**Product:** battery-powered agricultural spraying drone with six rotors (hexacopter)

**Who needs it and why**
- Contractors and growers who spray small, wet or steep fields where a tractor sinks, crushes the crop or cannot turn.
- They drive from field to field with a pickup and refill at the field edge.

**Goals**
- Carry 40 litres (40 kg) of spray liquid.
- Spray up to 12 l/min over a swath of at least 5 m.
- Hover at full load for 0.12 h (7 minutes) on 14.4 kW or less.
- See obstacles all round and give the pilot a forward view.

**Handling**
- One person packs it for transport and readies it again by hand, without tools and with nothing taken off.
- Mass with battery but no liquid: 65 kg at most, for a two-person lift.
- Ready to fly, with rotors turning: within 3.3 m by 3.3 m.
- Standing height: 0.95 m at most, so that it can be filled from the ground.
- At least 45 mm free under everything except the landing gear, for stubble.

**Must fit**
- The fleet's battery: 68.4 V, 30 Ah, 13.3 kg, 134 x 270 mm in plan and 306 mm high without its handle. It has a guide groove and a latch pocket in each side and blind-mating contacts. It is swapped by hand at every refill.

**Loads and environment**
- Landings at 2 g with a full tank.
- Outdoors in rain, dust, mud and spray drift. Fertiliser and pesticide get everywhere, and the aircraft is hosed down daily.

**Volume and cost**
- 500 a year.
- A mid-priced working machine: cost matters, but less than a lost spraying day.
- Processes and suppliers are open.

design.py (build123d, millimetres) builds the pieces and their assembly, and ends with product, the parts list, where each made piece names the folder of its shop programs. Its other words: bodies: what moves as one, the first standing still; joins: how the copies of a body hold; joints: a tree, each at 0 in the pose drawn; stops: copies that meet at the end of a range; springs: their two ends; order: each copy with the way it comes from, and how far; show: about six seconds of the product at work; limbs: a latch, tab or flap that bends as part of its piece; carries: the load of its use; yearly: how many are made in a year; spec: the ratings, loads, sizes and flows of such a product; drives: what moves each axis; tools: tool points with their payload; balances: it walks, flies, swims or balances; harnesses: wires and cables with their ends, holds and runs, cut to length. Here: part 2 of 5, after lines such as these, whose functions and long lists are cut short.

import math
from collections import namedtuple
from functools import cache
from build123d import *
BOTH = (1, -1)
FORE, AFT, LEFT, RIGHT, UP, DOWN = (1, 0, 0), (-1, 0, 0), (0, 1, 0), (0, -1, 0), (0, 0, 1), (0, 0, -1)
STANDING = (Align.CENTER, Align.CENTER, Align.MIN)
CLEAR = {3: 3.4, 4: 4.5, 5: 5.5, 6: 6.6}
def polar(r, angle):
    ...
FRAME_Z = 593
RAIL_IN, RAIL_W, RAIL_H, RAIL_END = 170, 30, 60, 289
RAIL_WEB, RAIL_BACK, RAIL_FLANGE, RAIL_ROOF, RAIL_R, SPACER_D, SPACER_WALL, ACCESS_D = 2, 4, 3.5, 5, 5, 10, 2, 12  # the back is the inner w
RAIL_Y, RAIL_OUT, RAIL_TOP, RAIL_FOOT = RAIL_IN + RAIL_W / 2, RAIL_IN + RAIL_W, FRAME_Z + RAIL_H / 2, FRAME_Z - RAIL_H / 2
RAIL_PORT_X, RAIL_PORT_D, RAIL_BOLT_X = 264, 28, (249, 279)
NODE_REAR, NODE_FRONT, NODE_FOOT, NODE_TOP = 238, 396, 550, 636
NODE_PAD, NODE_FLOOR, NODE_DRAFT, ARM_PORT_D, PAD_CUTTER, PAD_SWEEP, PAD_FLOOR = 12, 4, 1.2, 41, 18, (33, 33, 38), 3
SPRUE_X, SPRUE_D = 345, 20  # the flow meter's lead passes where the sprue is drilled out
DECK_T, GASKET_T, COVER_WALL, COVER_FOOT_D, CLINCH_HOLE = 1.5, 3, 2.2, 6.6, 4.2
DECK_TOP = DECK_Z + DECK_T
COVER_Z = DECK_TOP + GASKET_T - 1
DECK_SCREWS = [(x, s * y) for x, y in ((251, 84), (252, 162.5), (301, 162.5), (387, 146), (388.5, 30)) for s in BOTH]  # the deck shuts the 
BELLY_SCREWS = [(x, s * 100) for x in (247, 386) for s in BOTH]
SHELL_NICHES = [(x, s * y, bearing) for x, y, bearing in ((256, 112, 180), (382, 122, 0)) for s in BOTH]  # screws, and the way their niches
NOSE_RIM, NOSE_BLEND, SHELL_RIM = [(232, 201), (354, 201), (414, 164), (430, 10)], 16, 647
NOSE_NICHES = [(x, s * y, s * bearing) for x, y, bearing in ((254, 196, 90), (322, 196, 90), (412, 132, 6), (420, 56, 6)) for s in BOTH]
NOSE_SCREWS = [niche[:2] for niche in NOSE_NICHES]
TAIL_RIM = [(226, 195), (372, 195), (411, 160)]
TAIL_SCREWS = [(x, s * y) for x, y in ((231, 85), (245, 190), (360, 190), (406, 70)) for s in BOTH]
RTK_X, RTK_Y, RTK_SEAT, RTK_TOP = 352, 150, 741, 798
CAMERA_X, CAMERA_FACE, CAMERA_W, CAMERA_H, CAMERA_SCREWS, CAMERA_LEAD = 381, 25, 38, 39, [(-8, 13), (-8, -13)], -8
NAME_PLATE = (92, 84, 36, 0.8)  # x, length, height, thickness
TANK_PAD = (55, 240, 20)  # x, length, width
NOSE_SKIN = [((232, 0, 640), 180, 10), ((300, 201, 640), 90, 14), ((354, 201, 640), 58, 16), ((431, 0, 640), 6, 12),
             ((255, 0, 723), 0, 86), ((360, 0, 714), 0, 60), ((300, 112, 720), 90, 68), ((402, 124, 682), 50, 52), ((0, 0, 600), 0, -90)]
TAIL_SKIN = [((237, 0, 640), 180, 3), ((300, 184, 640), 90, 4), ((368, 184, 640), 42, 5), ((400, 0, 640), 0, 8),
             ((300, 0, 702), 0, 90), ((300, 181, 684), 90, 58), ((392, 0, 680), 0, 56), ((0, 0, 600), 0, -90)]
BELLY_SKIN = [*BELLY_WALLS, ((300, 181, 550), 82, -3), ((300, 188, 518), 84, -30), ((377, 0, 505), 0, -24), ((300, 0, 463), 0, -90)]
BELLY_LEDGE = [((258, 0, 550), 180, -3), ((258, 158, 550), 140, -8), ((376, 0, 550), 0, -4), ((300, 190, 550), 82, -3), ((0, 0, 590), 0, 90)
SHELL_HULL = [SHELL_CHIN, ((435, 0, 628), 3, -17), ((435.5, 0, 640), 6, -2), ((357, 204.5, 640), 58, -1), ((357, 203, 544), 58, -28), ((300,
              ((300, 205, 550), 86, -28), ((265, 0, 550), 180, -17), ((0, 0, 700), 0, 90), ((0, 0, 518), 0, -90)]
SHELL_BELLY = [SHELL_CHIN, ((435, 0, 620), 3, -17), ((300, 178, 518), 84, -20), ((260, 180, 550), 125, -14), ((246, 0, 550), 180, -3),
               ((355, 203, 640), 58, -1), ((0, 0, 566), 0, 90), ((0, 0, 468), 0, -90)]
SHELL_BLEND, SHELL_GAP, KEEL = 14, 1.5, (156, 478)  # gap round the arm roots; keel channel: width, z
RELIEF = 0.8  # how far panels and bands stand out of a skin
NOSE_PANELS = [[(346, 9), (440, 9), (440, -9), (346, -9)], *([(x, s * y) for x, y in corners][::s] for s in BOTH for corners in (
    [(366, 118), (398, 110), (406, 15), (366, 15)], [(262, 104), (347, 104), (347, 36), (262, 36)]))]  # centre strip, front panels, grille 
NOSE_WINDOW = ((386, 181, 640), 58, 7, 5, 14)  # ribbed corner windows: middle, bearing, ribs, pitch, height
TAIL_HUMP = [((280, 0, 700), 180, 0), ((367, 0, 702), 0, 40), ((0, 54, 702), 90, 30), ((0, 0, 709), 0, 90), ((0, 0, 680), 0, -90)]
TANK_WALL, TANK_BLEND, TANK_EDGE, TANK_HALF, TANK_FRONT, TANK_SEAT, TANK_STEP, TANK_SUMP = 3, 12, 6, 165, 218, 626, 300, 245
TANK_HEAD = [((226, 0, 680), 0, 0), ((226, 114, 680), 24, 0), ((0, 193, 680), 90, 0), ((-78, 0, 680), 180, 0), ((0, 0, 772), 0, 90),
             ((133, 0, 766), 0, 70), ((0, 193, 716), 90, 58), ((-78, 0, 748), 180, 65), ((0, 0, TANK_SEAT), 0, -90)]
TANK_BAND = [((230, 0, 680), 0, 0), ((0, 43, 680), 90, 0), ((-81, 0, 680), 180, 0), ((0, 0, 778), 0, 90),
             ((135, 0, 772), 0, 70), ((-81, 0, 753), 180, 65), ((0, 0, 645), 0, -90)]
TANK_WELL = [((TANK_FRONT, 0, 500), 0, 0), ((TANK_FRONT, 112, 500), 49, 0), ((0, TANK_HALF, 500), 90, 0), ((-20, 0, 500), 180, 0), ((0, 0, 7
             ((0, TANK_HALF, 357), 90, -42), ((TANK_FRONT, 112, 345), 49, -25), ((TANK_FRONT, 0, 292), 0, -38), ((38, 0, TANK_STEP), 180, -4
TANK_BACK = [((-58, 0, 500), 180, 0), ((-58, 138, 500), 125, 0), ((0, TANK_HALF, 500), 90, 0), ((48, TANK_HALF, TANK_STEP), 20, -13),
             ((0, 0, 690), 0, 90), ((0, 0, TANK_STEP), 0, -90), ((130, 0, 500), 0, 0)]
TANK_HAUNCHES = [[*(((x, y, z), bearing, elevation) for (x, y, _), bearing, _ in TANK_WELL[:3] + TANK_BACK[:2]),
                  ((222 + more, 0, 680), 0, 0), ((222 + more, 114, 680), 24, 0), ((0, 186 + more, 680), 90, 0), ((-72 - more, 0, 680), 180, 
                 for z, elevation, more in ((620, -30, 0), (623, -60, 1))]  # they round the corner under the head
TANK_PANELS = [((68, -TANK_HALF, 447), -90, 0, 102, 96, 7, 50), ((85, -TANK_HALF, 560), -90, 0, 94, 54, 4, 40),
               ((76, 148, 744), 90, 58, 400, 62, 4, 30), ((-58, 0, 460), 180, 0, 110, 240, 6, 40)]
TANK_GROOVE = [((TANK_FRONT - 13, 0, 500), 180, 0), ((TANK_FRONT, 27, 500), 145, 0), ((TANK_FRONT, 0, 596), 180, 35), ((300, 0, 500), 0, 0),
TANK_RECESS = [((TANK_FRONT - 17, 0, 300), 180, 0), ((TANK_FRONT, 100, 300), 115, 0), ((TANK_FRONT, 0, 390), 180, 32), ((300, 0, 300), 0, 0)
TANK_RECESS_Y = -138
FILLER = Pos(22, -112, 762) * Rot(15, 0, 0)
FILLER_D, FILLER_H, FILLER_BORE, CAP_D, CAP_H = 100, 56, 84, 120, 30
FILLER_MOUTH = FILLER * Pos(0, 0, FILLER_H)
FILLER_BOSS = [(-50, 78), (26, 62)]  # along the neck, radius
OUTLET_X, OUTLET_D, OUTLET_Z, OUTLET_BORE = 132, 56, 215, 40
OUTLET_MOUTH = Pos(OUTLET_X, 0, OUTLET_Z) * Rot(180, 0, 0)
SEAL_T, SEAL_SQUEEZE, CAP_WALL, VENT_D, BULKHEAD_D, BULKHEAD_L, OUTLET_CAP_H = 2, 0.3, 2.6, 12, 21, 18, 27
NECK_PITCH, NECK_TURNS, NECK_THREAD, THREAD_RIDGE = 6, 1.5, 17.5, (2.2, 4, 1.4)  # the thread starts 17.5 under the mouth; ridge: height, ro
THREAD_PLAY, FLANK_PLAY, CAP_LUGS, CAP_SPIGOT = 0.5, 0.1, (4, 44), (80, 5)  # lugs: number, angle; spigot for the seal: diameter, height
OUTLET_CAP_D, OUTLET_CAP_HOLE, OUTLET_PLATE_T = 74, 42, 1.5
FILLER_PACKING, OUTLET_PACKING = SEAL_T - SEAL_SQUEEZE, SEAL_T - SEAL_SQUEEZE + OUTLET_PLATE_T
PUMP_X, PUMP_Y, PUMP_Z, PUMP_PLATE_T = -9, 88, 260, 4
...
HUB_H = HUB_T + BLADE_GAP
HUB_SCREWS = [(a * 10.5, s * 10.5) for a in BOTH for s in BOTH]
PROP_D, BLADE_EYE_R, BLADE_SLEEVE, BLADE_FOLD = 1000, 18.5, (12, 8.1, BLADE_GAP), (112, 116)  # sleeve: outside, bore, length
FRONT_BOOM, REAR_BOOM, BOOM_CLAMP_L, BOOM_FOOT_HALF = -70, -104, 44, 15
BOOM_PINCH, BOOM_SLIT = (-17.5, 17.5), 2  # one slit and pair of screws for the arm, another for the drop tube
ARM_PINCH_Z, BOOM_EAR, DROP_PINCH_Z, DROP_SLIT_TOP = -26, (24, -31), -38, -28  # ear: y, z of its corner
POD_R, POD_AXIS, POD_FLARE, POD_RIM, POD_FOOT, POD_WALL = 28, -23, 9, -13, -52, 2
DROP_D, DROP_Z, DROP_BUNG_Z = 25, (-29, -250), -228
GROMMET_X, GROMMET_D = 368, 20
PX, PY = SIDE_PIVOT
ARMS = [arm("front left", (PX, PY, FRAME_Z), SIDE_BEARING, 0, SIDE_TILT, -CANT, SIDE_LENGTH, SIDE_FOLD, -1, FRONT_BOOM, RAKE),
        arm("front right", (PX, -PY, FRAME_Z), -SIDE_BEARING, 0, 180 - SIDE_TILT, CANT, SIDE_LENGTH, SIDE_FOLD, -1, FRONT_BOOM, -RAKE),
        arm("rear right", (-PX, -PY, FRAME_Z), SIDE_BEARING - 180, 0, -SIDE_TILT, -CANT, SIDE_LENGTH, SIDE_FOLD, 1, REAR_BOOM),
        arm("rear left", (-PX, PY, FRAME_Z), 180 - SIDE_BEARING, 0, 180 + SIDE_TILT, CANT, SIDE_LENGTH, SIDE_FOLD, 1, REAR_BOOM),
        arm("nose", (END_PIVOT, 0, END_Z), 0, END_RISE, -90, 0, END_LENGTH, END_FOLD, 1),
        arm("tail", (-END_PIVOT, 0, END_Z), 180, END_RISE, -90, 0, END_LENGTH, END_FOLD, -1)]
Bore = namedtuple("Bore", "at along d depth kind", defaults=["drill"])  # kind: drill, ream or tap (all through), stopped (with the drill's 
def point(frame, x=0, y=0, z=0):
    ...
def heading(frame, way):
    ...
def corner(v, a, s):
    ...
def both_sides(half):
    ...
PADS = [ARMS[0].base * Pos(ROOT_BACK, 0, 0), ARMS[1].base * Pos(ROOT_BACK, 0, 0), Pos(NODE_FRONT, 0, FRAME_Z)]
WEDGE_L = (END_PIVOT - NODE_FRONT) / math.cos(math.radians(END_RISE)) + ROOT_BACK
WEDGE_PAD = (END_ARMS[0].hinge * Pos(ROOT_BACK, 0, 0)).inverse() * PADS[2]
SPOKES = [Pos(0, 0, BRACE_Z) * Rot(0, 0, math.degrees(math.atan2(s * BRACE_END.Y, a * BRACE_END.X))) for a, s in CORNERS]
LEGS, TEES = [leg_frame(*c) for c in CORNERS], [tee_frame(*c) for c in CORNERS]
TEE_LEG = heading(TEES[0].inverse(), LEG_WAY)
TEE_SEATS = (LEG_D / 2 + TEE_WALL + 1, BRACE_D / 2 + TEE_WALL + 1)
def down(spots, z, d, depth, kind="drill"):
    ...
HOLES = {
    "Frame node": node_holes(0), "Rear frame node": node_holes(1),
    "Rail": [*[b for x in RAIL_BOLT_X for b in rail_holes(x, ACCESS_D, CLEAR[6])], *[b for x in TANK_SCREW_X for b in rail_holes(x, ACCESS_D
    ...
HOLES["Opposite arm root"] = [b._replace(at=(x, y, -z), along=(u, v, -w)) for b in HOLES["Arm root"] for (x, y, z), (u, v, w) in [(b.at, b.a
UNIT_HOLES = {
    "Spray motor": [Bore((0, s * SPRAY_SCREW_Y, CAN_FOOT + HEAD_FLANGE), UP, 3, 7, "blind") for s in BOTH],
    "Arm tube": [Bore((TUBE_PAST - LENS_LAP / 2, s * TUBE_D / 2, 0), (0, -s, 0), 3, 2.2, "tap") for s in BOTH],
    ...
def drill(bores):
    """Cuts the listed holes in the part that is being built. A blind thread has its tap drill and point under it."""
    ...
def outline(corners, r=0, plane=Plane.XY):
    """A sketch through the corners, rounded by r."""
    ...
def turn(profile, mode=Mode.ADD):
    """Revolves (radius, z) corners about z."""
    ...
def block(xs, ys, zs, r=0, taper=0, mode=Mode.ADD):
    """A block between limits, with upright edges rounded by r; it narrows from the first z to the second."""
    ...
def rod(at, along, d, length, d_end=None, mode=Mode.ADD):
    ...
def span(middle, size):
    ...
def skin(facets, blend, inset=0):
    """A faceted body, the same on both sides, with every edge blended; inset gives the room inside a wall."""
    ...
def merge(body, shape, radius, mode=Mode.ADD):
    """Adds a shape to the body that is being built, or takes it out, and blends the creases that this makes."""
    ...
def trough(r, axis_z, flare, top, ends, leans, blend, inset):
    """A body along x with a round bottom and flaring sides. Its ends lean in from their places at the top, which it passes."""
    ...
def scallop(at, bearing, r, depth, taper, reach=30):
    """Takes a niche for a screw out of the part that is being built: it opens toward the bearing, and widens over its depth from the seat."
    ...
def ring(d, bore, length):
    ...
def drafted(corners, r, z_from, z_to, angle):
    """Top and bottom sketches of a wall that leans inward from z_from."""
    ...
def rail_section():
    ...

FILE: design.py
@cache
def make_rail():
    with BuildPart() as rail:
        extrude(Plane.YZ * rail_section(), RAIL_END, both=True)
        drill(HOLES["Rail"])
    return rail.part


@cache
def make_rail_spacer():
    return ring(SPACER_D, SPACER_D - 2 * SPACER_WALL, RAIL_W - RAIL_BACK)  # keeps a through screw from crushing the rail


def deck(rim, name, r=6):
    with BuildPart() as plate:
        extrude(outline(both_sides(rim), r), DECK_T)
        drill(down(DECK_SCREWS, DECK_T, CLEAR[4], DECK_T) + down([(GROMMET_X, 0)], DECK_T, GROMMET_D, DECK_T) + HOLES[name])
    return plate.part


@cache
def make_nose_deck():
    return deck(NOSE_RIM, "Nose deck", NOSE_BLEND)


@cache
def make_tail_deck():
    with BuildPart() as plate:
        add(deck(TAIL_RIM, "Tail deck"))
        block(span(SOCKET_X, SOCKET_WINDOW[0]), span(0, SOCKET_WINDOW[1]), (0, DECK_T), 3, mode=Mode.SUBTRACT)
    return plate.part


def tail_flange():
    return both_sides([(NOTCH_X - 7, NOTCH_HALF - 7), (TAIL_RIM[0][0], NOTCH_HALF - 7), *TAIL_RIM])


def gasket(corners, screws, r=6):
    with BuildPart() as strip:
        with BuildSketch():
            rim = outline(corners, r)
            add(rim)
            offset(outline(corners), -12, kind=Kind.ARC, mode=Mode.SUBTRACT)
            for at in screws:  # notches round the cover's feet
                SlotCenterPoint(tuple(rim.wire().closest_points(Vector(at))[0])[:2], at, COVER_FOOT_D + 0.4, mode=Mode.SUBTRACT)
        extrude(amount=GASKET_T)
    return strip.part


@cache
def make_nose_gasket():
    return gasket(both_sides(NOSE_RIM), NOSE_SCREWS, NOSE_BLEND)


@cache
def make_tail_gasket():
    return gasket(tail_flange(), TAIL_SCREWS)


@cache
def make_socket_gasket():
    with BuildPart() as frame:
        block(*(span(0, size) for size in SOCKET_BODY), (0, GASKET_T), 5)
        block(*(span(0, size) for size in SOCKET_WINDOW), (0, GASKET_T), 3, mode=Mode.SUBTRACT)
    return frame.part


@cache
def make_name_plate():
    with BuildPart() as plate:
        block(span(0, NAME_PLATE[1]), span(0, NAME_PLATE[2]), (0, NAME_PLATE[3]), 3)
    return plate.part


@cache
def make_tank_pad():
    with BuildPart() as pad:
        block(span(0, TANK_PAD[1]), span(0, TANK_PAD[2]), (0, TANK_SEAT - RAIL_TOP), 3)
    return pad.part


def folded_seat():
    """Where a folded side arm passes the middle of the rail: out from its face, and up from its centre."""
    folded = ARMS[0].hinge * Rot(0, 0, SIDE_FOLD)
    at = point(folded, -PX / heading(folded, FORE).X)
    return at.Y - RAIL_OUT, at.Z - FRAME_Z


def clip_room(more):
    """The inside of a clip with its flared mouth."""
    (x0, y0), (x1, y1) = HOLDER_THROAT, HOLDER_MOUTH
    r, slope = HOLDER_R + more, (y1 - y0) / (x1 - x0)
    throat, lip = (math.sqrt(r * r - (y0 + more) ** 2), y0 + more), (x1 + 4, y1 + 4 * slope + more)
    with BuildSketch() as room:
        with BuildLine():
            Polyline(*both_sides([throat, lip]))
            ThreePointArc((throat[0], -throat[1]), (-r, 0), throat)
        make_face()
        fillet(room.vertices().group_by(Axis.X)[0], 4)
    return room.sketch


@cache
def holder_blank():
    (out, high), (x1, y1), half = folded_seat(), HOLDER_MOUTH, HOLDER_W / 2
    with BuildPart() as holder:  # the lips hold an arm with about 40 N
        with BuildSketch():
            with Locations((HOLDER_T / 2, 0)):
                Rectangle(HOLDER_T, 2 * high + HOLDER_T)
            for s in BOTH:
                add(outline([(0, s * (high - HOLDER_T / 2)), (out, s * (high - HOLDER_T / 2)), (out, s * (high + HOLDER_T / 2)), (0, s * (high + HOLDER_T / 2))]))
                add(outline([(HOLDER_T, s * 28), (out, s * (high - 12)), (out, s * (high - 5)), (HOLDER_T, s * 35)]))
                with Locations((out, s * high)):
                    Circle(HOLDER_R + HOLDER_WALL)
                    add(outline(both_sides([(HOLDER_THROAT[0], HOLDER_THROAT[1] + HOLDER_WALL), (x1 - 2.5, y1 + 4), (x1 + 0.6, y1 - 1)])))
        extrude(amount=half, both=True, taper=1)
        for s in BOTH:  # the inside is crowned, as a folded arm crosses it askew
            loft([Pos(out, s * high, z) * clip_room(abs(z) * math.tan(math.radians(SIDE_TILT))) for z in (-half, 0, half)], ruled=True, mode=Mode.SUBTRACT)
    return holder.part


@cache
def make_arm_holder():
    with BuildPart() as holder:
        add(holder_blank())
        drill(HOLES["Arm holder"])
    return holder.part


# Battery bay


@cache
def make_battery_cradle():
    inner, outer, floor = CRADLE_IN, CRADLE_IN + CRADLE_T, BATTERY_FOOT - CRADLE_T
    with BuildPart() as cradle:
        with BuildSketch(Plane.YZ.offset(CRADLE_X[0])) as side:
            half = [(outer, floor), (outer, RAIL_TOP), (RAIL_OUT - 4, RAIL_TOP), (RAIL_OUT - 4, RAIL_TOP + CRADLE_T), (inner, RAIL_TOP + CRADLE_T), (inner, BATTERY_FOOT)]
            add(outline([*half, *[(-y, z) for y, z in reversed(half)]]))
            for r, bends in ((CRADLE_R, (half[1], half[5])), (CRADLE_R + CRADLE_T, (half[0], half[4]))):
                fillet([v for v in side.vertices() if (round(abs(v.X)), round(v.Y)) in bends], r)
        extrude(amount=CRADLE_X[1] - CRADLE_X[0])
        with BuildSketch(Plane.XZ):  # the sides narrow to straps
            with Locations((CRADLE_X[1] - STRAP_W, STRAP_Z[0])):
                RectangleRounded(150, STRAP_Z[1] - STRAP_Z[0], 8, align=(Align.MAX, Align.MIN))
        extrude(amount=RAIL_IN, both=True, mode=Mode.SUBTRACT)
        for s in BOTH:
            block(span(GUIDE_X, CRADLE_WINDOW[0]), span(s * CRADLE_WINDOW[2], CRADLE_WINDOW[1]), (floor, BATTERY_FOOT), 12, mode=Mode.SUBTRACT)
            drill(down([(-x, s * RAIL_Y) for x in CRADLE_SCREW_X], RAIL_TOP + CRADLE_T, CLEAR[5], CRADLE_T) + down([(GUIDE_X + x, s * y) for x, y in LATCH_SCREWS], RAIL_TOP + CRADLE_T, CLEAR[5], CRADLE_T))
            drill([Bore((GUIDE_X, s * inner, z), (0, s, 0), CLEAR[3], CRADLE_T) for z in GUIDE_Z])
    return cradle.part


@cache
def make_battery_guide():
    (foot, top), (side, length), half = GUIDE_ENDS, GUIDE_TAPER, GUIDE_W / 2
    with BuildPart() as guide:
        extrude(outline([(s * x, z) for s in BOTH for x, z in [(half, foot), (half, top - length), (half - side, top)][::s]], plane=Plane.XZ), GUIDE_T, dir=RIGHT)
        split(bisect_by=Plane((0, 0, top), z_dir=heading(Rot(GUIDE_BEVEL, 0, 0), UP)), keep=Keep.BOTTOM)
        drill(HOLES["Battery guide"])
    return guide.part


@cache
def make_battery_latch():
    with BuildPart() as bolt:  # the pack pushes it back by its bevel, and it springs into the pack's pocket
        rod((0, LATCH_Y[0], 0), LEFT, LATCH_D, LATCH_Y[1] - LATCH_Y[0])
        split(bisect_by=Plane((0, LATCH_Y[0] + LATCH_BEVEL / 2, 0), z_dir=(0, LATCH_D, -LATCH_BEVEL)))
        drill(HOLES["Battery latch"])
    return bolt.part


def latch_gate():
    """The handle's way: back, then aside into the notch that holds the bolt open."""
    slack = (LATCH_SLOT - 4) / 2
    back = LATCH_HANDLE_Y + LATCH_THROW - slack
    return [(0, LATCH_HANDLE_Y + slack), (0, back), (LATCH_NOTCH - LATCH_SLOT / 2, back)]


@cache
def make_latch_housing():
    (width, ys, height), gate = LATCH_BLOCK, latch_gate()
    with BuildPart() as housing:
        block(span(0, width), ys, (0, height))
        with BuildSketch(Plane.XY.offset(height)):
            for start, end in zip(gate, gate[1:]):
                SlotCenterPoint(tuple((Vector(start) + Vector(end)) / 2)[:2], end, LATCH_SLOT)
        extrude(amount=LATCH_Z + 1 - height, mode=Mode.SUBTRACT)
        drill(HOLES["Latch housing"])
    return housing.part


@cache
def make_latch_spring():
    outside, wire, _ = LATCH_SPRING
    return ring(outside, outside - 2 * wire, LATCH_FLOOR - LATCH_Y[1])


def post_profile():
    """Outside, from the foot to the top of the head."""
    r, under = POST_D / 2, SOCKET_EAR_T + 0.1
    return [(r, 0), (r, under), (r + 3.5, under), (r + 3.5, POST_H)]


@cache
def make_socket_post():
    with BuildPart() as post:  # the screw is tightened on it, and the socket stays free
        turn([(1.6, 0), *post_profile(), (1.6, POST_H)])
    return post.part


# Landing gear


def bracket_section():
    """A saddle round the rail: a leg's sideways moment goes into it as push and pull in the two cheeks."""
    toe, back = BRACKET_IN - RAIL_OUT, -BRACKET_GAP - BRACKET_BACK
    return outline([(0, 0), (0, BRACKET_H), (BRACKET_T, BRACKET_H), (BRACKET_T, -BRACKET_FLOOR), (toe, -BRACKET_FLOOR), (toe, -3), (back, 4), (back, BRACKET_H),
                    (-BRACKET_GAP, BRACKET_H), (-BRACKET_GAP, 0)], 1.4)


@cache
def make_leg_bracket():
    with BuildPart() as bracket:
        extrude(Plane.YZ * bracket_section(), BRACKET_W / 2, both=True)
        drill(HOLES["Leg bracket"])
    return bracket.part


@cache
def make_leg_socket():
    with BuildPart() as socket:
        add(Pos(0, 0, -LEG_SOCKET_L) * ring(LEG_SOCKET_D, LEG_SOCKET_BORE, LEG_SOCKET_L + 10))
        split(bisect_by=Plane((0, 0, 0), z_dir=heading(LEGS[0].inverse(), UP)), keep=Keep.BOTTOM)
        drill(HOLES["Leg socket"])
    return socket.part


@cache
def make_skid():
    top = LEG_TOP + LEG_WAY * LEG_GAP
    with BuildPart() as skid:
        with BuildLine():
            FilletPolyline(top, LEG_KNEE, corner(LEG_KNEE, -1, 1), corner(top, -1, 1), radius=SKID_R)
        with BuildSketch(Plane(top, z_dir=LEG_WAY)):
            Circle(LEG_D / 2)
            Circle(LEG_D / 2 - LEG_WALL, mode=Mode.SUBTRACT)
        sweep()
        drill(HOLES["Skid"])
    return skid.part


@cache
def make_brace():
    with BuildPart() as brace:
        add(Plane.YZ.offset(BRACE_START) * ring(BRACE_D, BRACE_D - 2, BRACE_REACH - BRACE_GAP - BRACE_START))
        drill(HOLES["Brace"])
    return brace.part


def other_hand(piece, about=Plane.XZ):
    with BuildPart() as twin:
        mirror(piece, about)
    return twin.part


@cache
def make_cross_brace():
    return other_hand(make_brace())


def sleeve_on(way, d, start, end):
    """A moulded sleeve round a tube through the origin, with bevelled ends."""
    r = d / 2 + TEE_WALL
    revolve(outline([(start, 0), (end, 0), (end - r / 110, r - 1), (end - 1.5, r), (start + 1.5, r), (start + r / 30, r - 1)], plane=Plane((0, 0, 0), x_dir=way, z_dir=UP)), Axis((0, 0, 0), way))


@cache
def tee_room():
    with BuildPart() as room:
        rod(TEE_LEG * -40, TEE_LEG, LEG_D, 80)
        rod((0, 0, 0), FORE, BRACE_D, 70)
    return room.part


@cache
def make_brace_clamp():
    with BuildPart() as half:
        sleeve_on(TEE_LEG, LEG_D, -36, 30)
        sleeve_on(FORE, BRACE_D, 0, 58)
        sleeve_on(FORE, BRACE_D + 4, 49, 60)
        extrude(outline([tuple(TEE_LEG * -31 + Vector(12, 0))[:2], (44, 0), tuple(TEE_LEG * 25 + Vector(14, 0))[:2]]), SPLIT + 2.8)  # gusset
        for x, seat in zip((0, BRACE_BOLT), TEE_SEATS):
            rod((x, 0, 0), UP, 12, seat, 10)
        split(bisect_by=Plane.XY.offset(SPLIT))
        add(tee_room(), mode=Mode.SUBTRACT)
        drill(down([(0, 0), (BRACE_BOLT, 0)], 20, CLEAR[4], 20))
    return half.part


@cache
def make_brace_clamp_back():
    return other_hand(make_brace_clamp(), Plane.XY)


@cache
def radar_hub_room():
    with BuildPart() as room:
        rod((0, 0, -1), UP, 38, TEE_SEATS[1] - 2, 34)
        for spoke in SPOKES:
            rod(heading(spoke, FORE) * 12, heading(spoke, FORE), BRACE_D, 55)
    return room.part


@cache
def make_radar_hub():
    with BuildPart() as half:
        rod((0, 0, 0), UP, RADAR_D - 4, SPLIT + 2.8, RADAR_D - 4.1)
        rod((0, 0, 0), UP, 44, TEE_SEATS[1], 39)
        for spoke in SPOKES:
            sleeve_on(heading(spoke, FORE), BRACE_D, 13, 60)
            rod(heading(spoke, FORE) * HUB_BOLT, UP, 12, TEE_SEATS[1], 10)
        split(bisect_by=Plane.XY.offset(SPLIT))
        add(radar_hub_room(), mode=Mode.SUBTRACT)
        drill(down([tuple(point(p, HUB_BOLT))[:2] for p in SPOKES], 20, CLEAR[4], 20) + down([(0, 0)], 20, 18, 20))
    return half.part


# Covers and tank


@cache
def nose_body(inset):
    with BuildPart() as body:
        add(skin(NOSE_SKIN, NOSE_BLEND, inset))
        for s in BOTH:  # antenna towers
            merge(body, Pos(RTK_X, s * RTK_Y) * turned((0, 660), (26 - inset, 660), (21 - inset, RTK_SEAT - inset), (0, RTK_SEAT - inset)), 5 + inset)
        for x, y, bearing in NOSE_NICHES:
            scallop((x, y, COVER_Z + COVER_WALL - 3 * inset), bearing, 3.8 + inset, 90, 1.5)
    return body.part


def relief(body, corners, z_from, z_to):
    """The part of a slightly larger body that lies within the corners."""
    with BuildPart() as panel:
        loft(drafted(corners, 4, z_from, z_to, 2), ruled=True)
        add(body, mode=Mode.INTERSECT)
    return panel.part


def cover_feet(screws):
    for x, y in screws:
        rod((x, y, COVER_Z), DOWN, COVER_FOOT_D, COVER_Z - DECK_TOP, COVER_FOOT_D - 0.2)


@cache
def make_nose_cover():
    proud, ((x, y, z), bearing, ribs, pitch, height) = skin(NOSE_SKIN, NOSE_BLEND, -RELIEF), NOSE_WINDOW
    with BuildPart() as cover:
        add(nose_body(0))
        for corners in NOSE_PANELS:
            add(relief(proud, corners, COVER_Z - 1, 730))
        for s in BOTH:
            with Locations(Pos(x, s * y, z) * Rot(0, 0, s * bearing) * Rot(0, -NOSE_SKIN[2][2], 0)), GridLocations(0, pitch, 1, ribs):
                add(window_rib(height))
        split(bisect_by=Plane.XY.offset(COVER_Z))
        with Locations(Pos(NOSE_SKIN[4][0]) * Rot(0, 90 - NOSE_SKIN[4][2], 0)):
            with Locations(*[(0, s * (42 + 7 * k)) for k in range(9) for s in BOTH]):
                add(grille_rib())
        add(nose_body(COVER_WALL), mode=Mode.SUBTRACT)
        cover_feet(NOSE_SCREWS)
        drill(HOLES["Nose cover"])
    return cover.part


@cache
def grille_rib():
    with BuildPart() as rib:
        block((10, 88), span(0, 2.2), (-1, 3), taper=4)
    return rib.part


@cache
def window_rib(height):
    with BuildPart() as rib:
        loft([outline(both_sides([(-8, half), (out, half)]), plane=Plane.XY.offset(z)) for z, out, half in ((3, -0.2, 1.5), (10, 1.5, 1.3), (height + 6, 1.5, 0.9))], ruled=True)
    return rib.part


@cache
def tail_body(inset):
    with BuildPart() as body:
        add(skin(TAIL_SKIN, 10, inset))
        add(skin(TAIL_HUMP, 4, inset))
        block((180, NOTCH_X + 4 + inset), span(0, 2 * (NOTCH_HALF + 4 + inset)), (720, 590), 10 + inset, 3, Mode.SUBTRACT)  # room for the battery's plug
        for s in BOTH:  # sunk panels
            block(span(312, 74 + 2 * inset), span(s * 106, 62 + 2 * inset), (704, 700 - inset), 8 + inset, 20, Mode.SUBTRACT)
    return body.part


@cache
def make_tail_cover():
    with BuildPart() as cover:
        extrude(outline(tail_flange(), 6, Plane.XY.offset(COVER_Z)), COVER_WALL)
        merge(cover, tail_body(0), COVER_WALL / 2)
        split(bisect_by=Plane.XY.offset(COVER_Z))
        add(tail_body(COVER_WALL), mode=Mode.SUBTRACT)
        cover_feet(TAIL_SCREWS)
        drill(HOLES["Tail cover"])
    return cover.part


@cache
def belly_body(inset):
    with BuildPart() as body:
        add(skin(BELLY_SKIN, 10, inset))
        add(skin(BELLY_LEDGE, 6, inset))
        block((180, 460), span(0, 170 + inset), (455, 475 + inset), 0, 55, Mode.SUBTRACT)  # keel channel
    return body.part


@cache
def make_belly_cover():
    with BuildPart() as cover:
        add(belly_body(0))
        split(bisect_by=Plane.XY.offset(NODE_FOOT), keep=Keep.BOTTOM)
        for x, y in BELLY_SCREWS:
            block(span(x, 17), span(y, 24), (NODE_FOOT, NODE_FOOT - COVER_WALL), 1)
        add(belly_body(COVER_WALL), mode=Mode.SUBTRACT)
        drill(HOLES["Belly cover"])
    return cover.part


@cache
def shell_body(inset):
    width, z = KEEL
    with BuildPart() as body:
        add(skin(SHELL_BELLY, SHELL_BLEND, inset))
        channel = [((0, 0, z), 0, 90), ((0, width / 2, SHELL_BELLY[-1][0][2]), 90, 60), ((200, 0, z), 180, 0), ((460, 0, z), 0, 0), ((0, 0, z - 50), 0, -90)]
        merge(body, skin(channel, 8, -inset), 6 - inset, Mode.SUBTRACT)
        add(skin(SHELL_HULL, SHELL_BLEND, inset))
        for x, y, bearing in SHELL_NICHES:
            scallop((x, y, NODE_FOOT - COVER_WALL + inset), bearing, 5 + inset, -90, 1.5)
    return body.part


@cache
def shell_notches():
    """Openings from the rim down: for the side roots, for the nose root and the camera, and for the back of the node with the rails."""
    top, flare, r = SHELL_RIM + 1, 3, FLANGE_R + SHELL_GAP
    with BuildPart() as notches:
        for pad in PADS[:2]:
            add(pad * trough(r, 0, flare, top - FRAME_Z, (-12, 40), (2, 2), 1, 0))
        for xs, half, foot, radius in (((NODE_FRONT - 4, 450), WEDGE_H / 2 + SHELL_GAP, FRAME_Z - WEDGE_W / 2 - SHELL_GAP, WEDGE_R),
                                       ((CAMERA_X - 4, 450), CAMERA_W / 2 + 0.5, NODE_FOOT - CAMERA_H - SHELL_GAP, 2)):
            wide = half + (top + 20 - foot) * math.tan(math.radians(flare / 2))
            extrude(outline([(-half, foot), (half, foot), (wide, top + 20), (-wide, top + 20)], radius, Plane.YZ.offset(xs[0])), xs[1] - xs[0], dir=FORE, mode=Mode.ADD)
        block((200, RAIL_PORT_X + 8), span(0, 460), (top, NODE_FOOT), taper=1)
    return notches.part


@cache
def make_nose_shell(drilled=True):
    with BuildPart() as shell:
        add(shell_body(0))
        split(bisect_by=Plane.XY.offset(SHELL_RIM), keep=Keep.BOTTOM)
        add(shell_body(COVER_WALL), mode=Mode.SUBTRACT)
        add(shell_notches(), mode=Mode.SUBTRACT)
        if drilled:
            drill(HOLES["Nose shell"])
    return shell.part


@cache
def tank_neck(corners, inset):
    """A neck through (along, radius) corners. It is moulded shut, and opened afterwards to leave a narrow land for the seal."""
    with BuildPart() as neck:
        with BuildSketch(Plane.ZX) as section:
            add(outline(both_sides(corners)))
            fillet(section.vertices().group_by(Axis.X)[-1], TANK_EDGE)
            for along in sorted({along for along, _ in corners[1:-1]}):
                fillet(section.vertices().filter_by_position(Axis.X, along - 0.1, along + 0.1), TANK_EDGE - 1)
            if inset:
                offset(amount=-inset)
            split(bisect_by=Plane.ZX)
        revolve(axis=Axis.Z)
    return neck.part


def sunk_panel(at, bearing, elevation, width, height, depth, slope, inset):
    """What a sunk panel takes out of a face."""
    facets = [((-depth, 0, 0), 180, 0), ((0, width / 2, 0), 180 - slope, 0), *(((0, 0, s * height / 2), 180, s * slope) for s in BOTH), ((20, 0, 0), 0, 0)]
    return Pos(at) * Rot(0, 0, bearing) * Rot(0, -elevation, 0) * skin(facets, TANK_EDGE - 1, -inset)


@cache
def tank_body(inset):
    ridge, valley = TANK_EDGE - inset, TANK_EDGE - 2 + inset
    with BuildPart() as body:
        add(skin(TANK_WELL, TANK_BLEND, inset))
        merge(body, skin(TANK_GROOVE, TANK_BLEND, -inset), ridge, Mode.SUBTRACT)
        merge(body, Pos(0, TANK_RECESS_Y) * skin(TANK_RECESS, TANK_EDGE, -inset), ridge, Mode.SUBTRACT)
        for facets in (TANK_BACK, TANK_HEAD, *TANK_HAUNCHES):
            add(skin(facets, TANK_BLEND, inset))
        merge(body, FILLER * tank_neck((*FILLER_BOSS, (FILLER_BOSS[1][0], FILLER_D / 2), (FILLER_H, FILLER_D / 2)), inset), valley)
        add(skin(TANK_BAND, TANK_BLEND, inset))
        merge(body, OUTLET_MOUTH * tank_neck(((-60, OUTLET_D / 2), (0, OUTLET_D / 2)), inset), valley)
        for panel in TANK_PANELS:
            merge(body, sunk_panel(*panel, inset), ridge, Mode.SUBTRACT)
    return body.part


def thread_ridge(r, way, z, turns):
    """A length of thread that rises from z on the x axis. It stands out of a wall at r, outward or inward."""
    height, root, crest = THREAD_RIDGE
    half = [(r - way, root / 2 + (root - crest) / 2 / height), (r + way * height, crest / 2)]
    with BuildPart(mode=Mode.PRIVATE) as ridge:
        with BuildLine() as path:
            Helix(NECK_PITCH, NECK_PITCH * turns, r, (0, 0, z))
        sweep(outline([(x, z + dz) for x, dz in both_sides(half)], plane=Plane.XZ), path.line, is_frenet=True)
    return ridge.part


@cache
def tank_outside():
    with BuildPart() as body:
        add(tank_body(0))
        for mouth, d in ((FILLER_MOUTH, FILLER_D), (OUTLET_MOUTH, OUTLET_D)):
            add(mouth * thread_ridge(d / 2, 1, -NECK_THREAD, NECK_TURNS))
    return body.part


@cache
def make_tank():
    with BuildPart() as tank:
        add(tank_outside())
        add(tank_body(TANK_WALL), mode=Mode.SUBTRACT)
        drill(HOLES["Tank"])
    return tank.part

def cap_lugs(packing):
    """Angle and z at which each length of a cap's thread starts, just under the neck's. packing: what lies between the cap's top and the mouth."""
    (height, root, crest), count = THREAD_RIDGE, CAP_LUGS[0]
    under = (root + crest) / 2 - THREAD_PLAY * (root - crest) / 2 / height + FLANK_PLAY
    return [(360 * k / count, NECK_PITCH * k / count - NECK_THREAD - packing - under) for k in range(1, count + 1)]


@cache
def cap_windows(neck, packing):
    """The mould reaches the thread through the top, outside the seal."""
    tip, arc = neck / 2 + THREAD_PLAY, CAP_LUGS[1] + 2
    bore = tip + THREAD_RIDGE[0]
    with BuildPart() as windows:
        for angle, z in cap_lugs(packing):
            corners = [polar(r, angle - 1 + arc * k / 4) for r, ks in ((tip - 0.1, range(5)), (bore + 2, range(4, -1, -1))) for k in ks]
            loft(drafted(corners, 0, z + NECK_PITCH * CAP_LUGS[1] / 720, CAP_WALL, -3), ruled=True)
        turn([(0, -CAP_H), (bore + 0.3, -CAP_H), (bore + 0.65, CAP_WALL), (0, CAP_WALL)], Mode.INTERSECT)
    return windows.part


def screw_cap(neck, packing, outside, height, hole, ribs):
    """A ribbed cap with an interrupted thread, open downward, with the inside of its top at z = 0."""
    bore, rim = neck / 2 + THREAD_PLAY + THREAD_RIDGE[0], CAP_WALL - height
    r = bore + CAP_WALL
    with BuildPart() as cap:
        turn([(hole / 2, 0), (bore, 0), (bore + 0.3, rim), (r + 0.3, rim), (r, CAP_WALL - 1), (r - 1, CAP_WALL), (hole / 2, CAP_WALL)])
        with BuildPart(mode=Mode.PRIVATE) as rib:
            block((bore + 1.5, outside / 2), span(0, 3), (rim, 0), taper=1)
        with PolarLocations(0, ribs):
            add(rib.part)
        add(cap_windows(neck, packing), mode=Mode.SUBTRACT)
        for angle, z in cap_lugs(packing):
            add(Rot(0, 0, angle) * thread_ridge(bore, -1, z, CAP_LUGS[1] / 360))
    return cap.part


@cache
def make_filler_cap():
    r, height = CAP_SPIGOT[0] / 2, CAP_SPIGOT[1]
    with BuildPart() as cap:
        add(screw_cap(FILLER_D, FILLER_PACKING, CAP_D, CAP_H, VENT_D, 16))
        turn([(r, 0), (r - 0.1, -height), (r - 1.4, -height), (r - 1.6, 0)])
    return cap.part


@cache
def make_outlet_cap():
    return screw_cap(OUTLET_D, OUTLET_PACKING, OUTLET_CAP_D, OUTLET_CAP_H, OUTLET_CAP_HOLE, 10)  # a union nut: it turns while the outlet and its hoses stand still


@cache
def make_filler_seal():
    return ring(FILLER_D - 2, CAP_SPIGOT[0] - RUBBER_PRESS, SEAL_T)


@cache
def make_outlet_seal():
    return ring(OUTLET_D - 2, BULKHEAD_D + 0.4, SEAL_T)


@cache
def make_outlet_plate():
    return ring(OUTLET_D - 2, BULKHEAD_D + 0.4, OUTLET_PLATE_T)


@cache
def make_manifold_seal():
    return ring(30, BULKHEAD_D + 0.4, SEAL_T)  # stops what creeps along the bulkhead's thread


@cache
def make_pump_plate():
    with BuildPart() as plate:
        with BuildSketch():
            RectangleRounded(90, 2 * PUMP_Y + 108, 5)
            with Locations((0, PUMP_Y), (0, 0), (0, -PUMP_Y)):
                RectangleRounded(32, 70, 10, mode=Mode.SUBTRACT)
            with Locations(*[(x - PUMP_X, y) for x, y in PUMP_PLATE_SCREWS]):
                Circle(3, mode=Mode.SUBTRACT)
        extrude(amount=PUMP_PLATE_T)
        drill(HOLES["Pump plate"])
    return plate.part


@cache
def pump_notches():
    with BuildPart() as notches:
        for xs, ys, z in PUMP_NOTCHES:
            block(xs, ys, (PUMP_COVER_RIM + 1, z), taper=3)
    return notches.part


@cache
def make_pump_cover():
    with BuildPart() as cover:
        add(skin(PUMP_SKIN, 5))
        split(bisect_by=Plane.XY.offset(PUMP_COVER_RIM), keep=Keep.BOTTOM)
        add(skin(PUMP_SKIN, 5, PUMP_COVER_WALL), mode=Mode.SUBTRACT)
        add(pump_notches(), mode=Mode.SUBTRACT)
        with BuildSketch(Plane.XY.offset(PUMP_FOOT)):
            with Locations(*[(PUMP_X, y) for y in PUMP_VENTS]):
                SlotOverall(32, 5)
        extrude(amount=-PUMP_COVER_WALL, mode=Mode.SUBTRACT)
        drill(down([(PUMP_X, s * PUMP_Y + b.at[1]) for s in BOTH for b in UNIT_HOLES["Pump"]], PUMP_FOOT, CLEAR[5], PUMP_COVER_WALL))
    return cover.part


# Arm hinge and lock


def root_profile():
    """Radius and x, from the back: flange, barrel and collar."""
    start, end = span(COLLAR_X, COLLAR_W)
    return [(FLANGE_R, ROOT_BACK), (FLANGE_R, FLANGE_END), (BARREL_R, BARREL_START), (BARREL_R, start), (COLLAR_R - COLLAR_BEVEL, start),
            (COLLAR_R, start + COLLAR_BEVEL), (COLLAR_R, end - COLLAR_BEVEL), (COLLAR_R - COLLAR_BEVEL, end)]


def lever_bed():
    """What is taken out of the collar for roller and lever; it leaves the horn, behind which the roller catches."""
    with BuildSketch() as bed:
        add(outline([(-70, COLLAR_END), (0, COLLAR_END), (0, 80), (-70, 80)]))
        Circle(RING_R, mode=Mode.SUBTRACT)
        with Locations(RAMP_CENTRE):
            Circle(RAMP_R, mode=Mode.SUBTRACT)
        fillet(bed.vertices().sort_by_distance((0, 0))[:2], 5.2)
    return bed.sketch


@cache
def make_arm_root():
    start, end = span(COLLAR_X, COLLAR_W + 2 * RING_GAP)
    profile = root_profile()
    with BuildPart() as root:
        revolve(outline([(x, r) for r, x in ((ROOT_SEAT, ROOT_BACK), *profile, (ROOT_SEAT, profile[-1][1]))]), Axis.X)
        block((ROOT_BACK, end), (-BUSH_FLAT / 2 - 0.5, COLLAR_R), span(0, 2 * ROOT_SEAT), mode=Mode.SUBTRACT)  # the arm's way out; the bushes' flanges run on its sides
        block((ROOT_BACK, end), (ROOT_CHEEK, 50), span(0, 100), mode=Mode.SUBTRACT)
        block((start - JAW_ROOM[0], end + 20), (ROOT_LIP, 50), span(0, 100), JAW_ROOM[1], mode=Mode.SUBTRACT)
        block((start, end), (-50, STUD_SEAT), span(0, 100), mode=Mode.SUBTRACT)
        extrude(Plane.YZ.offset(start) * lever_bed(), end - start, dir=FORE, mode=Mode.SUBTRACT)
        for s in BOTH:
            block(span(0, ROOT_FLAT), span(0, 60), (s * ROOT_HALF, s * 50), mode=Mode.SUBTRACT)
            with BuildSketch(Plane.YZ.offset(COLLAR_X + s * TONGUE_W / 2)):  # room for the forks of jaw and lever
                SlotArc(Edge.make_three_point_arc(*(polar(RING_R + RELIEF_R, a) for a in (JAW_ANGLE, 0, RELIEF_END))), 2 * RELIEF_R)
            extrude(amount=end - COLLAR_X - TONGUE_W / 2, dir=(s, 0, 0), mode=Mode.SUBTRACT)
        Cylinder(PIVOT_D / 2, 100, mode=Mode.SUBTRACT)
        drill(HOLES["Arm root"])
    return root.part


@cache
def make_opposite_arm_root():
    return other_hand(make_arm_root(), Plane.XY)


def bevel_collar():
    """Carries the collar's two bevels on round the jaw or lever that is being built."""
    for s in BOTH:
        x, r = s * COLLAR_W / 2, COLLAR_R - COLLAR_BEVEL
        revolve(outline([(x + s, r - 1), (x + s, r + 4), (x - 4 * s, r + 4)]), Axis.X, mode=Mode.SUBTRACT)


@cache
def make_root_wedge():
    with BuildPart() as wedge:
        with BuildSketch(Plane.YZ):
            RectangleRounded(WEDGE_W, WEDGE_H, WEDGE_R)
            Circle(ARM_PORT_D / 2, mode=Mode.SUBTRACT)
        extrude(amount=-2 * WEDGE_L)
        split(bisect_by=Plane(WEDGE_PAD.position, z_dir=heading(WEDGE_PAD, FORE)))
        drill([Bore((x, y, z), AFT, d, WEDGE_L) for y, z in ROOT_BOLTS for x, d in ((0, CLEAR[6]), (-WEDGE_SEAT, 11))] + HOLES["Root wedge"])
    return wedge.part


@cache
def make_arm_buffer():
    with BuildPart() as pad:  # the sleeve of a hanging nose or tail arm just touches the saddle, and that of a dropped one sinks into it
        block(span(0, BUFFER_W), (0, BUFFER_H), (0, BUFFER_T), 2)
        rod((0, BUFFER_FLOOR + ROOT_SEAT, 0), UP, 2 * ROOT_SEAT, BUFFER_T, mode=Mode.SUBTRACT)
    return pad.part


@cache
def make_arm_sleeve():
    ball = math.sqrt(SLEEVE_R ** 2 - SLEEVE_TAIL ** 2)
    with BuildPart() as sleeve:
        with BuildSketch():
            with BuildLine():
                Polyline((0, SLEEVE_R), (SLEEVE_STEP, SLEEVE_R), (SLEEVE_STEP + 3, SLEEVE_LIP / 2), (SLEEVE_END, SLEEVE_LIP / 2), (SLEEVE_END, SLEEVE_FIT / 2 + 0.6),
                         (SLEEVE_END - 0.6, SLEEVE_FIT / 2), (TUBE_START, SLEEVE_FIT / 2), (TUBE_START, SLEEVE_BORE / 2), (SLEEVE_TAIL + 2, SLEEVE_BORE / 2),
                         (SLEEVE_TAIL, SLEEVE_BORE / 2 + 2), (SLEEVE_TAIL, ball))
                RadiusArc((SLEEVE_TAIL, ball), (0, SLEEVE_R), SLEEVE_R)
            make_face()
        revolve(axis=Axis.X)
        for s in BOTH:
            block(span(0, BUSH_FLAT), span(0, 40), (s * SLEEVE_FLAT, s * 30), mode=Mode.SUBTRACT)
        with BuildSketch(Plane.XZ):  # the cables swing into this notch
            SlotOverall(2 * (TUBE_START - 2), SLEEVE_NOTCH)
        extrude(amount=-30, mode=Mode.SUBTRACT)
        drill(HOLES["Arm sleeve"])
    return sleeve.part


def pivot_profile():
    """From the tip to the top of the flange; the pin slides in the root and in the bush."""
    r = PIVOT_D / 2 - 0.02
    return [(r - 0.6, -PIVOT_L), (r, 0.6 - PIVOT_L), (r, 0), (PIVOT_FLANGE / 2, 0), (PIVOT_FLANGE / 2, PIVOT_HEAD)]


@cache
def make_pivot_pin():
    with BuildPart() as pin:  # 4.3 kN across it at full thrust
        turn([(0, -PIVOT_L), *pivot_profile(), (0, PIVOT_HEAD)])
        drill(HOLES["Pivot pin"])
    return pin.part


def jaw_section():
    face, inner, half = ROOT_LIP + 1, PIN_CIRCLE - EAR_R, SHOE_W / 2 + 0.1
    lip, heel, nose = math.sqrt(JAW_BORE ** 2 - face ** 2), (face, -math.sqrt(inner ** 2 - face ** 2)), (LEVER_PIN[0] - EAR_R, LEVER_PIN[1])
    with BuildSketch() as section:
        with BuildLine():
            Line((face, -lip), heel)
            RadiusArc(heel, polar(inner, JAW_ANGLE), inner)
            ThreePointArc(polar(inner, JAW_ANGLE), (JAW_PIN[0] - EAR_R, JAW_PIN[1]), polar(COLLAR_R, JAW_ANGLE))
            ThreePointArc(polar(COLLAR_R, JAW_ANGLE), (COLLAR_R, 0), polar(COLLAR_R, LEVER_ANGLE))
            ThreePointArc(polar(COLLAR_R, LEVER_ANGLE), (LEVER_PIN[0], LEVER_PIN[1] + EAR_R), nose)
            Line(nose, (face, lip))
            ThreePointArc((face, lip), (JAW_BORE, 0), (face, -lip))
        make_face()
        fillet(section.vertices().sort_by_distance(heel)[0], 3.2)
        split(bisect_by=Plane.YZ.offset(JAW_BACK), keep=Keep.BOTTOM)
        add(outline(both_sides([(face, half), (SHOE_BACK + SHOE_TRAVEL, half)]), 3.2), mode=Mode.SUBTRACT)  # pocket for the shoe
    return section.sketch


@cache
def make_clamp_jaw():
    with BuildPart() as jaw:
        extrude(Plane.YZ * jaw_section(), COLLAR_W / 2, both=True)
        block(span(LEVER_SHIFT, LEVER_SLOT), (-10, JAW_FLOOR), (-60, 0), mode=Mode.SUBTRACT)
        for s in BOTH:
            block((s * TONGUE_W / 2, s * COLLAR_W), (0, 50), (JAW_SHOULDER, 60), mode=Mode.SUBTRACT)
        bevel_collar()
        drill(HOLES["Clamp jaw"])
    return jaw.part


def shoe_section():
    with BuildSketch() as section:
        add(outline(both_sides([(0, SHOE_W / 2), (SHOE_BACK, SHOE_W / 2)]), 3.2))
        Circle(SLEEVE_R, mode=Mode.SUBTRACT)
    return section.sketch


@cache
def make_jaw_shoe():
    with BuildPart() as shoe:  # a set screw pushes it to the sleeve, and two screws draw it back onto that screw and lock it
        extrude(Plane.YZ * shoe_section(), SHOE_W / 2, both=True)
        drill(HOLES["Jaw shoe"])
    return shoe.part


def lever_section():
    """An arc that closes the collar's round, with the safety catch's seat on its toe."""
    inner = PIN_CIRCLE - EAR_R
    toe, seat = (-math.sqrt(inner ** 2 - LEVER_TOE ** 2), LEVER_TOE), (CATCH_Y, math.sqrt(COLLAR_R ** 2 - CATCH_Y ** 2))
    with BuildSketch() as section:
        with BuildLine():
            ThreePointArc(toe, (0, inner), polar(inner, LEVER_ANGLE))
            ThreePointArc(polar(inner, LEVER_ANGLE), (LEVER_PIN[0] + EAR_R, LEVER_PIN[1]), polar(COLLAR_R, LEVER_ANGLE))
            ThreePointArc(polar(COLLAR_R, LEVER_ANGLE), (0, COLLAR_R), seat)
            Polyline(seat, (CATCH_Y, LEVER_TOE), toe)
        make_face()
        fillet(section.vertices().sort_by_distance(toe)[0], 1.5)
    return section.sketch


@cache
def make_lock_lever():
    with BuildPart() as lever:
        extrude(Plane.YZ * lever_section(), COLLAR_W / 2, both=True)
        block(span(LEVER_SHIFT, LEVER_SLOT), (LEVER_FLOOR, 40), (0, 60), 5, mode=Mode.SUBTRACT)
        bevel_collar()
        drill(HOLES["Lock lever"])
    return lever.part


@cache
def make_safety_catch():
    with BuildPart() as leaf:  # it lands on the stud's head and snaps over it only when the lever is home
        with BuildSketch():
            add(outline([(s * CATCH_W / 2, z) for s in BOTH for z in CATCH_Z[::s]], 3))
            with Locations((0, STUD_Z + 0.6)):
                SlotCenterToCenter(1.2, CAP_HEAD[4][0] + 0.6, rotation=90, mode=Mode.SUBTRACT)
            with Locations(*CATCH_SCREWS):
                Circle(CLEAR[3] / 2, mode=Mode.SUBTRACT)
        extrude(amount=CATCH_T)
    return leaf.part


def roller_profile():
    r, bore, half = ROLLER_D / 2, ROLLER_BUSH[0] / 2, TONGUE_W / 2
    return [(bore, half), (r - 0.4, half), (r, half - 0.4), (r, -half), (bore, -half)]


@cache
def make_lock_roller():
    with BuildPart() as roller:
        turn(roller_profile())
    return roller.part


def bung(bore, off_centre=0, seat=ARM_PORT_D):
    with BuildPart() as disc:  # it is slit with a knife, laid round its bundle and sealed with neutral silicone
        with BuildSketch():
            Circle((seat + RUBBER_PRESS) / 2)
            with Locations((0, -off_centre)):
                Circle(bore / 2, mode=Mode.SUBTRACT)
            if off_centre:
                with Locations((COAX_ASIDE, -off_centre)):
                    Circle(1, mode=Mode.SUBTRACT)
        extrude(amount=BUNG_T)
    return disc.part


@cache
def make_side_arm_bung():
    return bung(14, BUNG_OFFSET)


@cache
def make_end_arm_bung():
    return bung(9.5)


@cache
def make_boom_bung():
    return bung(10, seat=DROP_D - 2)


@cache
def make_supply_bung():
    return bung(16.5, seat=RAIL_PORT_D)


@cache
def make_pump_bung():
    return bung(12.5, seat=RAIL_PORT_D)


@cache
def make_feed_bung():
    return bung(9.6, seat=SPRUE_D)


@cache
def make_hose_bung():
    return bung(7.6, seat=SPRUE_D)


@cache
def make_lead_bung():
    return bung(3.9, seat=SPRUE_D)


# Motor unit


def clamp_section(body, foot=EAR_FOOT, half=EAR_HALF):
    """A ring round the arm tube, with pinch ears below and the given body."""
    with BuildSketch() as section:
        Circle(CLAMP_R)
        add(outline([(-half, 0), (-half, foot), (half, foot), (half, 0)], 1.5))
        if body:
            add(outline([*body, *[(-y, z) for y, z in reversed(body)]], 1))
        Circle(TUBE_D / 2, mode=Mode.SUBTRACT)
    return section.sketch


def motor_clamp_section():
    with BuildSketch() as section:
        add(clamp_section([(37, SADDLE_Z), (37, SADDLE_Z - 4), (22, SADDLE_Z - 4), (19, 14)]))
        for first in (-20, 20):  # ribs along both sides
            with PolarLocations(CLAMP_R, 2, first):
                Circle(1.5)
    return section.sketch


def boom_clamp_section():
    with BuildSketch() as section:
        add(clamp_section(None, POD_FOOT + POD_WALL, BOOM_FOOT_HALF))
        add(outline([(0, 0), (0, BOOM_EAR[1]), BOOM_EAR, (BOOM_EAR[0], 0)], 1.5))
        Circle(TUBE_D / 2, mode=Mode.SUBTRACT)
    return section.sketch


@cache
def make_motor_clamp():
    with BuildPart() as part:
        extrude(Plane.YZ * motor_clamp_section(), MOTOR_CLAMP_L / 2, both=True)
        block(span(0, MOTOR_CLAMP_L), span(0, SLIT), (EAR_FOOT, 0), mode=Mode.SUBTRACT)
        block((EAR_END, MOTOR_CLAMP_L), span(0, 4 * EAR_HALF), (EAR_FOOT, -CLAMP_R), mode=Mode.SUBTRACT)
        drill(HOLES["Motor clamp"])
    return part.part


@cache
def controller_collar(inset):
    return trough(ESC_CLAMP_R, 0, 1.5, SADDLE_Z, ESC_CLAMP_ENDS, ESC_CLAMP_LEANS, 4.5, inset)


@cache
def controller_room():
    with BuildPart() as room:
        add(controller_collar(ESC_CLAMP_WALL))
        for x, y in ESC_SCREWS[:4]:  # bosses
            scallop((x, y, SADDLE_Z + 4), math.copysign(90, y), 3.2, -60, 0.8)
    return room.part


@cache
def make_controller_clamp(drilled=True):
    with BuildPart() as collar:  # it carries the controller's end of the plate, and its leads pass inside
        add(controller_collar(0))
        split(bisect_by=Plane.XY.offset(SADDLE_Z), keep=Keep.BOTTOM)
        block(span(ESC_CLAMP_X, ESC_EAR_L), span(0, 2 * ESC_EAR_HALF + 0.1), (2 - ESC_CLAMP_R, ESC_EAR_FOOT), 2, 0.6)
        add(controller_room(), mode=Mode.SUBTRACT)
        for x, y in ESC_SCREWS[:4]:  # the bosses are cored from both ends
            rod((x, y, SADDLE_Z), DOWN, 2.4, 10, 2.2, mode=Mode.SUBTRACT)
            scallop((x, y, SADDLE_Z - 13), math.copysign(90, y), 1.2, -40, 0.8)
        rod((ESC_CLAMP_ENDS[0], 0, 0), FORE, TUBE_D, 70, mode=Mode.SUBTRACT)
        block(span(ESC_CLAMP_X, 70), span(0, SLIT + 0.4), (ESC_EAR_FOOT, -20), taper=1, mode=Mode.SUBTRACT)
        if drilled:
            drill(HOLES["Controller clamp"])
    return collar.part


@cache
def make_boom_clamp():
    with BuildPart() as part:
        extrude(Plane.YZ * boom_clamp_section(), BOOM_CLAMP_L / 2, both=True)
        block(span(0, BOOM_CLAMP_L), (BOOM_FOOT_HALF, BOOM_FOOT_HALF + BOOM_SLIT), (POD_FOOT, 0), mode=Mode.SUBTRACT)
        block(span(0, BOOM_CLAMP_L), span(0, BOOM_SLIT), (POD_FOOT, DROP_SLIT_TOP), mode=Mode.SUBTRACT)
        drill(HOLES["Boom clamp"])
    return part.part


@cache
def make_motor_plate():
    with BuildPart() as plate:
        extrude(outline(both_sides([(ESC_CLAMP_ENDS[0], PLATE_HALF), (-48, PLATE_HALF), (-32, 38), (26, 38), (38, 22)]), 6), PLATE_T)
        for spots, d in ((MOTOR_SCREWS, CLEAR[5]), (ESC_SCREWS[:4], CLEAR[3]), ([(ESC_CLAMP_X, 0), (0, 0)], LEAD_HOLE)):
            drill(down(spots, PLATE_T, d, PLATE_T))
        block(span(-100, 42), span(0, 26), (0, PLATE_T), 8, mode=Mode.SUBTRACT)  # air reaches the controller from below
        drill(HOLES["Motor plate"])
    return plate.part


def controller_crown(inset, *more):
    """The room that the fins or the hump fill, from just inside the cover's roof."""
    with BuildPart() as crown:
        add(skin([*ESC_CROWN, *more, ESC_SKIN[-1]], 4, inset))
        split(bisect_by=Plane.XY.offset(ESC_TOP - inset - 0.5))
    return crown.part


@cache
def controller_body(inset):
    with BuildPart() as body:
        add(skin(ESC_SKIN, 6, inset))
        add(controller_crown(inset, ((ESC_HUMP, 0, ESC_TOP), 0, 10)))
        for x, y in ESC_SCREWS:
            scallop((x, y, PLATE_TOP + ESC_WALL - inset), math.copysign(90, y), 3.4 + inset, 30, 3)
    return body.part


@cache
def controller_gates():
    """Where the plate with the phase leads, and the arm, pass the cover's ends."""
    with BuildPart() as gates:
        block((-64, -40), span(0, 80), (ESC_RIM - 1, PLATE_TOP + 0.2), taper=5)
        block((-64, -40), span(0, 22), (PLATE_TOP, PLATE_TOP + 9.5), taper=5)
        rod((ESC_CLAMP_ENDS[0] + 4, 0, 0), AFT, TUBE_D + 2, 12)
    return gates.part


@cache
def make_controller_cover():
    count, pitch, root = ESC_FINS
    with BuildPart() as cover:
        for k in range(count):  # cooling fins
            block((ESC_HUMP + 4, ESC_FACE), span(pitch * (k - count // 2), root), (ESC_TOP - 1, ESC_TOP + 10), taper=2.5)
        add(controller_crown(0), mode=Mode.INTERSECT)
        add(controller_body(0))
        split(bisect_by=Plane.XY.offset(ESC_RIM))
        add(controller_body(ESC_WALL), mode=Mode.SUBTRACT)
        add(controller_gates(), mode=Mode.SUBTRACT)
        drill(down(ESC_SCREWS, PLATE_TOP + ESC_WALL, CLEAR[3], ESC_WALL))
    return cover.part


def base_profile():
    """Outside from the top down, then the bore from the bottom up. The lower bearing is pressed in and takes the thrust; the upper one slides on a wave washer."""
    seat, tight, free, top = STATOR_SEAT / 2 - 0.02, BEARING_D / 2 - 0.008, BEARING_D / 2 + 0.005, STATOR_Z[1]
    low, high = BEARING_Z[0] + BEARING_W, BEARING_Z[1] - BEARING_SPRING
    outside = [(seat - 0.5, top), (seat, top - 0.5), (seat, STATOR_Z[0]), (21, STATOR_Z[0]), (21, BASE_TOP + 3), (24, BASE_TOP), (BASE_D / 2, BASE_TOP), (BASE_D / 2, PLATE_TOP + 2), (BASE_D / 2 - 2, PLATE_TOP)]
    return outside, [(tight + 0.5, PLATE_TOP), (tight, PLATE_TOP + 0.5), (tight, low), (12.5, low), (12.5, high), (free, high), (free, top - 0.5), (free + 0.5, top)]


@cache
def make_motor_base():
    outside, inside = base_profile()
    with BuildPart() as base:
        turn(outside + inside)
        block((-BASE_D, BASE_FLAT), span(0, BASE_D), (PLATE_TOP, BASE_TOP), mode=Mode.SUBTRACT)  # the phase leads pass here
        drill(HOLES["Motor base"] + down(BASE_VENTS, BASE_TOP, 12, BASE_TOP))
    return base.part


def bell_profile():
    """Top from the bore outward, then the underside from the rim inward."""
    rim, spigot, z = BELL_D / 2, RING_BORE / 2 - 0.02, RING_Z[1]
    return ([(SHAFT_D / 2, BELL_TOP), (22, BELL_TOP), (24, BELL_TOP - 2), (rim - 1, BELL_TOP - 2), (rim, BELL_TOP - 3)],
            [(rim, z), (spigot, z), (spigot, z - 1.5), (spigot - 0.5, z - 2), (23, z - 2), (19, z - 6), (9.5, z - 6), (9.5, STATOR_Z[1]), (SHAFT_D / 2, STATOR_Z[1])])


@cache
def make_motor_bell():
    top, underside = bell_profile()
    count, circle, d, first = BELL_VENTS
    with BuildPart() as bell:
        turn(top + underside)
        with Locations((0, 0, BELL_TOP)), PolarLocations(circle, count, first):  # the blade bolts' nuts hang in two of the vents
            Hole(d / 2)
        drill(HOLES["Motor bell"])
    return bell.part


def shaft_profile():
    """From the tapped end to the head: a sliding fit in the bearings, a press fit in the bell."""
    slide, press, foot = SHAFT_D / 2 - 0.005, SHAFT_D / 2 + 0.02, BEARING_Z[0] + 0.3
    return [(slide - 0.5, foot), (slide, foot + 0.5), (slide, STATOR_Z[1]), (press, STATOR_Z[1] + 0.2), (press, BELL_TOP),
            (SHAFT_HEAD / 2 - 0.02, BELL_TOP), (SHAFT_HEAD / 2 - 0.02, BELL_TOP + 2.5), (SHAFT_HEAD / 2 - 0.5, BELL_TOP + 3)]


@cache
def make_motor_shaft():
    profile = shaft_profile()
    with BuildPart() as shaft:
        turn([(0, profile[0][1]), *profile, (0, profile[-1][1])])
        drill(HOLES["Motor shaft"])
    return shaft.part


@cache
def make_bearing_spacer():
    return ring(SHAFT_HEAD, SHAFT_D + 0.2, BEARING_Z[1] - BEARING_Z[0] - BEARING_W)


def hub_outline():
    slope = math.asin((HUB_D / 2 - HUB_END_R) / BLADE_PIVOT)
    touch = [(x + r * math.sin(slope), r * math.cos(slope)) for x, r in ((0, HUB_D / 2), (BLADE_PIVOT, HUB_END_R))]
    with BuildSketch() as plan:
        Circle(HUB_D / 2)
        for a in BOTH:
            add(outline(both_sides([(a * x, y) for x, y in touch])))
            with Locations((a * BLADE_PIVOT, 0)):
                Circle(HUB_END_R)
    return plan.sketch


@cache
def make_propeller_hub():
    with BuildPart() as hub:
        extrude(Plane.XY.offset(HUB_FOOT) * hub_outline(), HUB_T - HUB_FOOT)
        Cylinder(HUB_D / 2 - 0.5, HUB_H, align=STANDING)
        for spots, d in (([(0, 0)], SHAFT_HEAD), (HUB_SCREWS, CLEAR[4]), ([(a * BLADE_PIVOT, 0) for a in BOTH], BLADE_SLEEVE[1])):
            drill(down(spots, HUB_H, d, HUB_H))
    return hub.part


@cache
def make_hub_plate():
    with BuildPart() as plate:
        extrude(hub_outline(), HUB_PLATE_T)
        for spots, d in ((HUB_SCREWS, CLEAR[4]), ([(0, 0)], 14)):
            drill(down(spots, HUB_PLATE_T, d, HUB_PLATE_T))
        drill(HOLES["Hub plate"])
    return plate.part
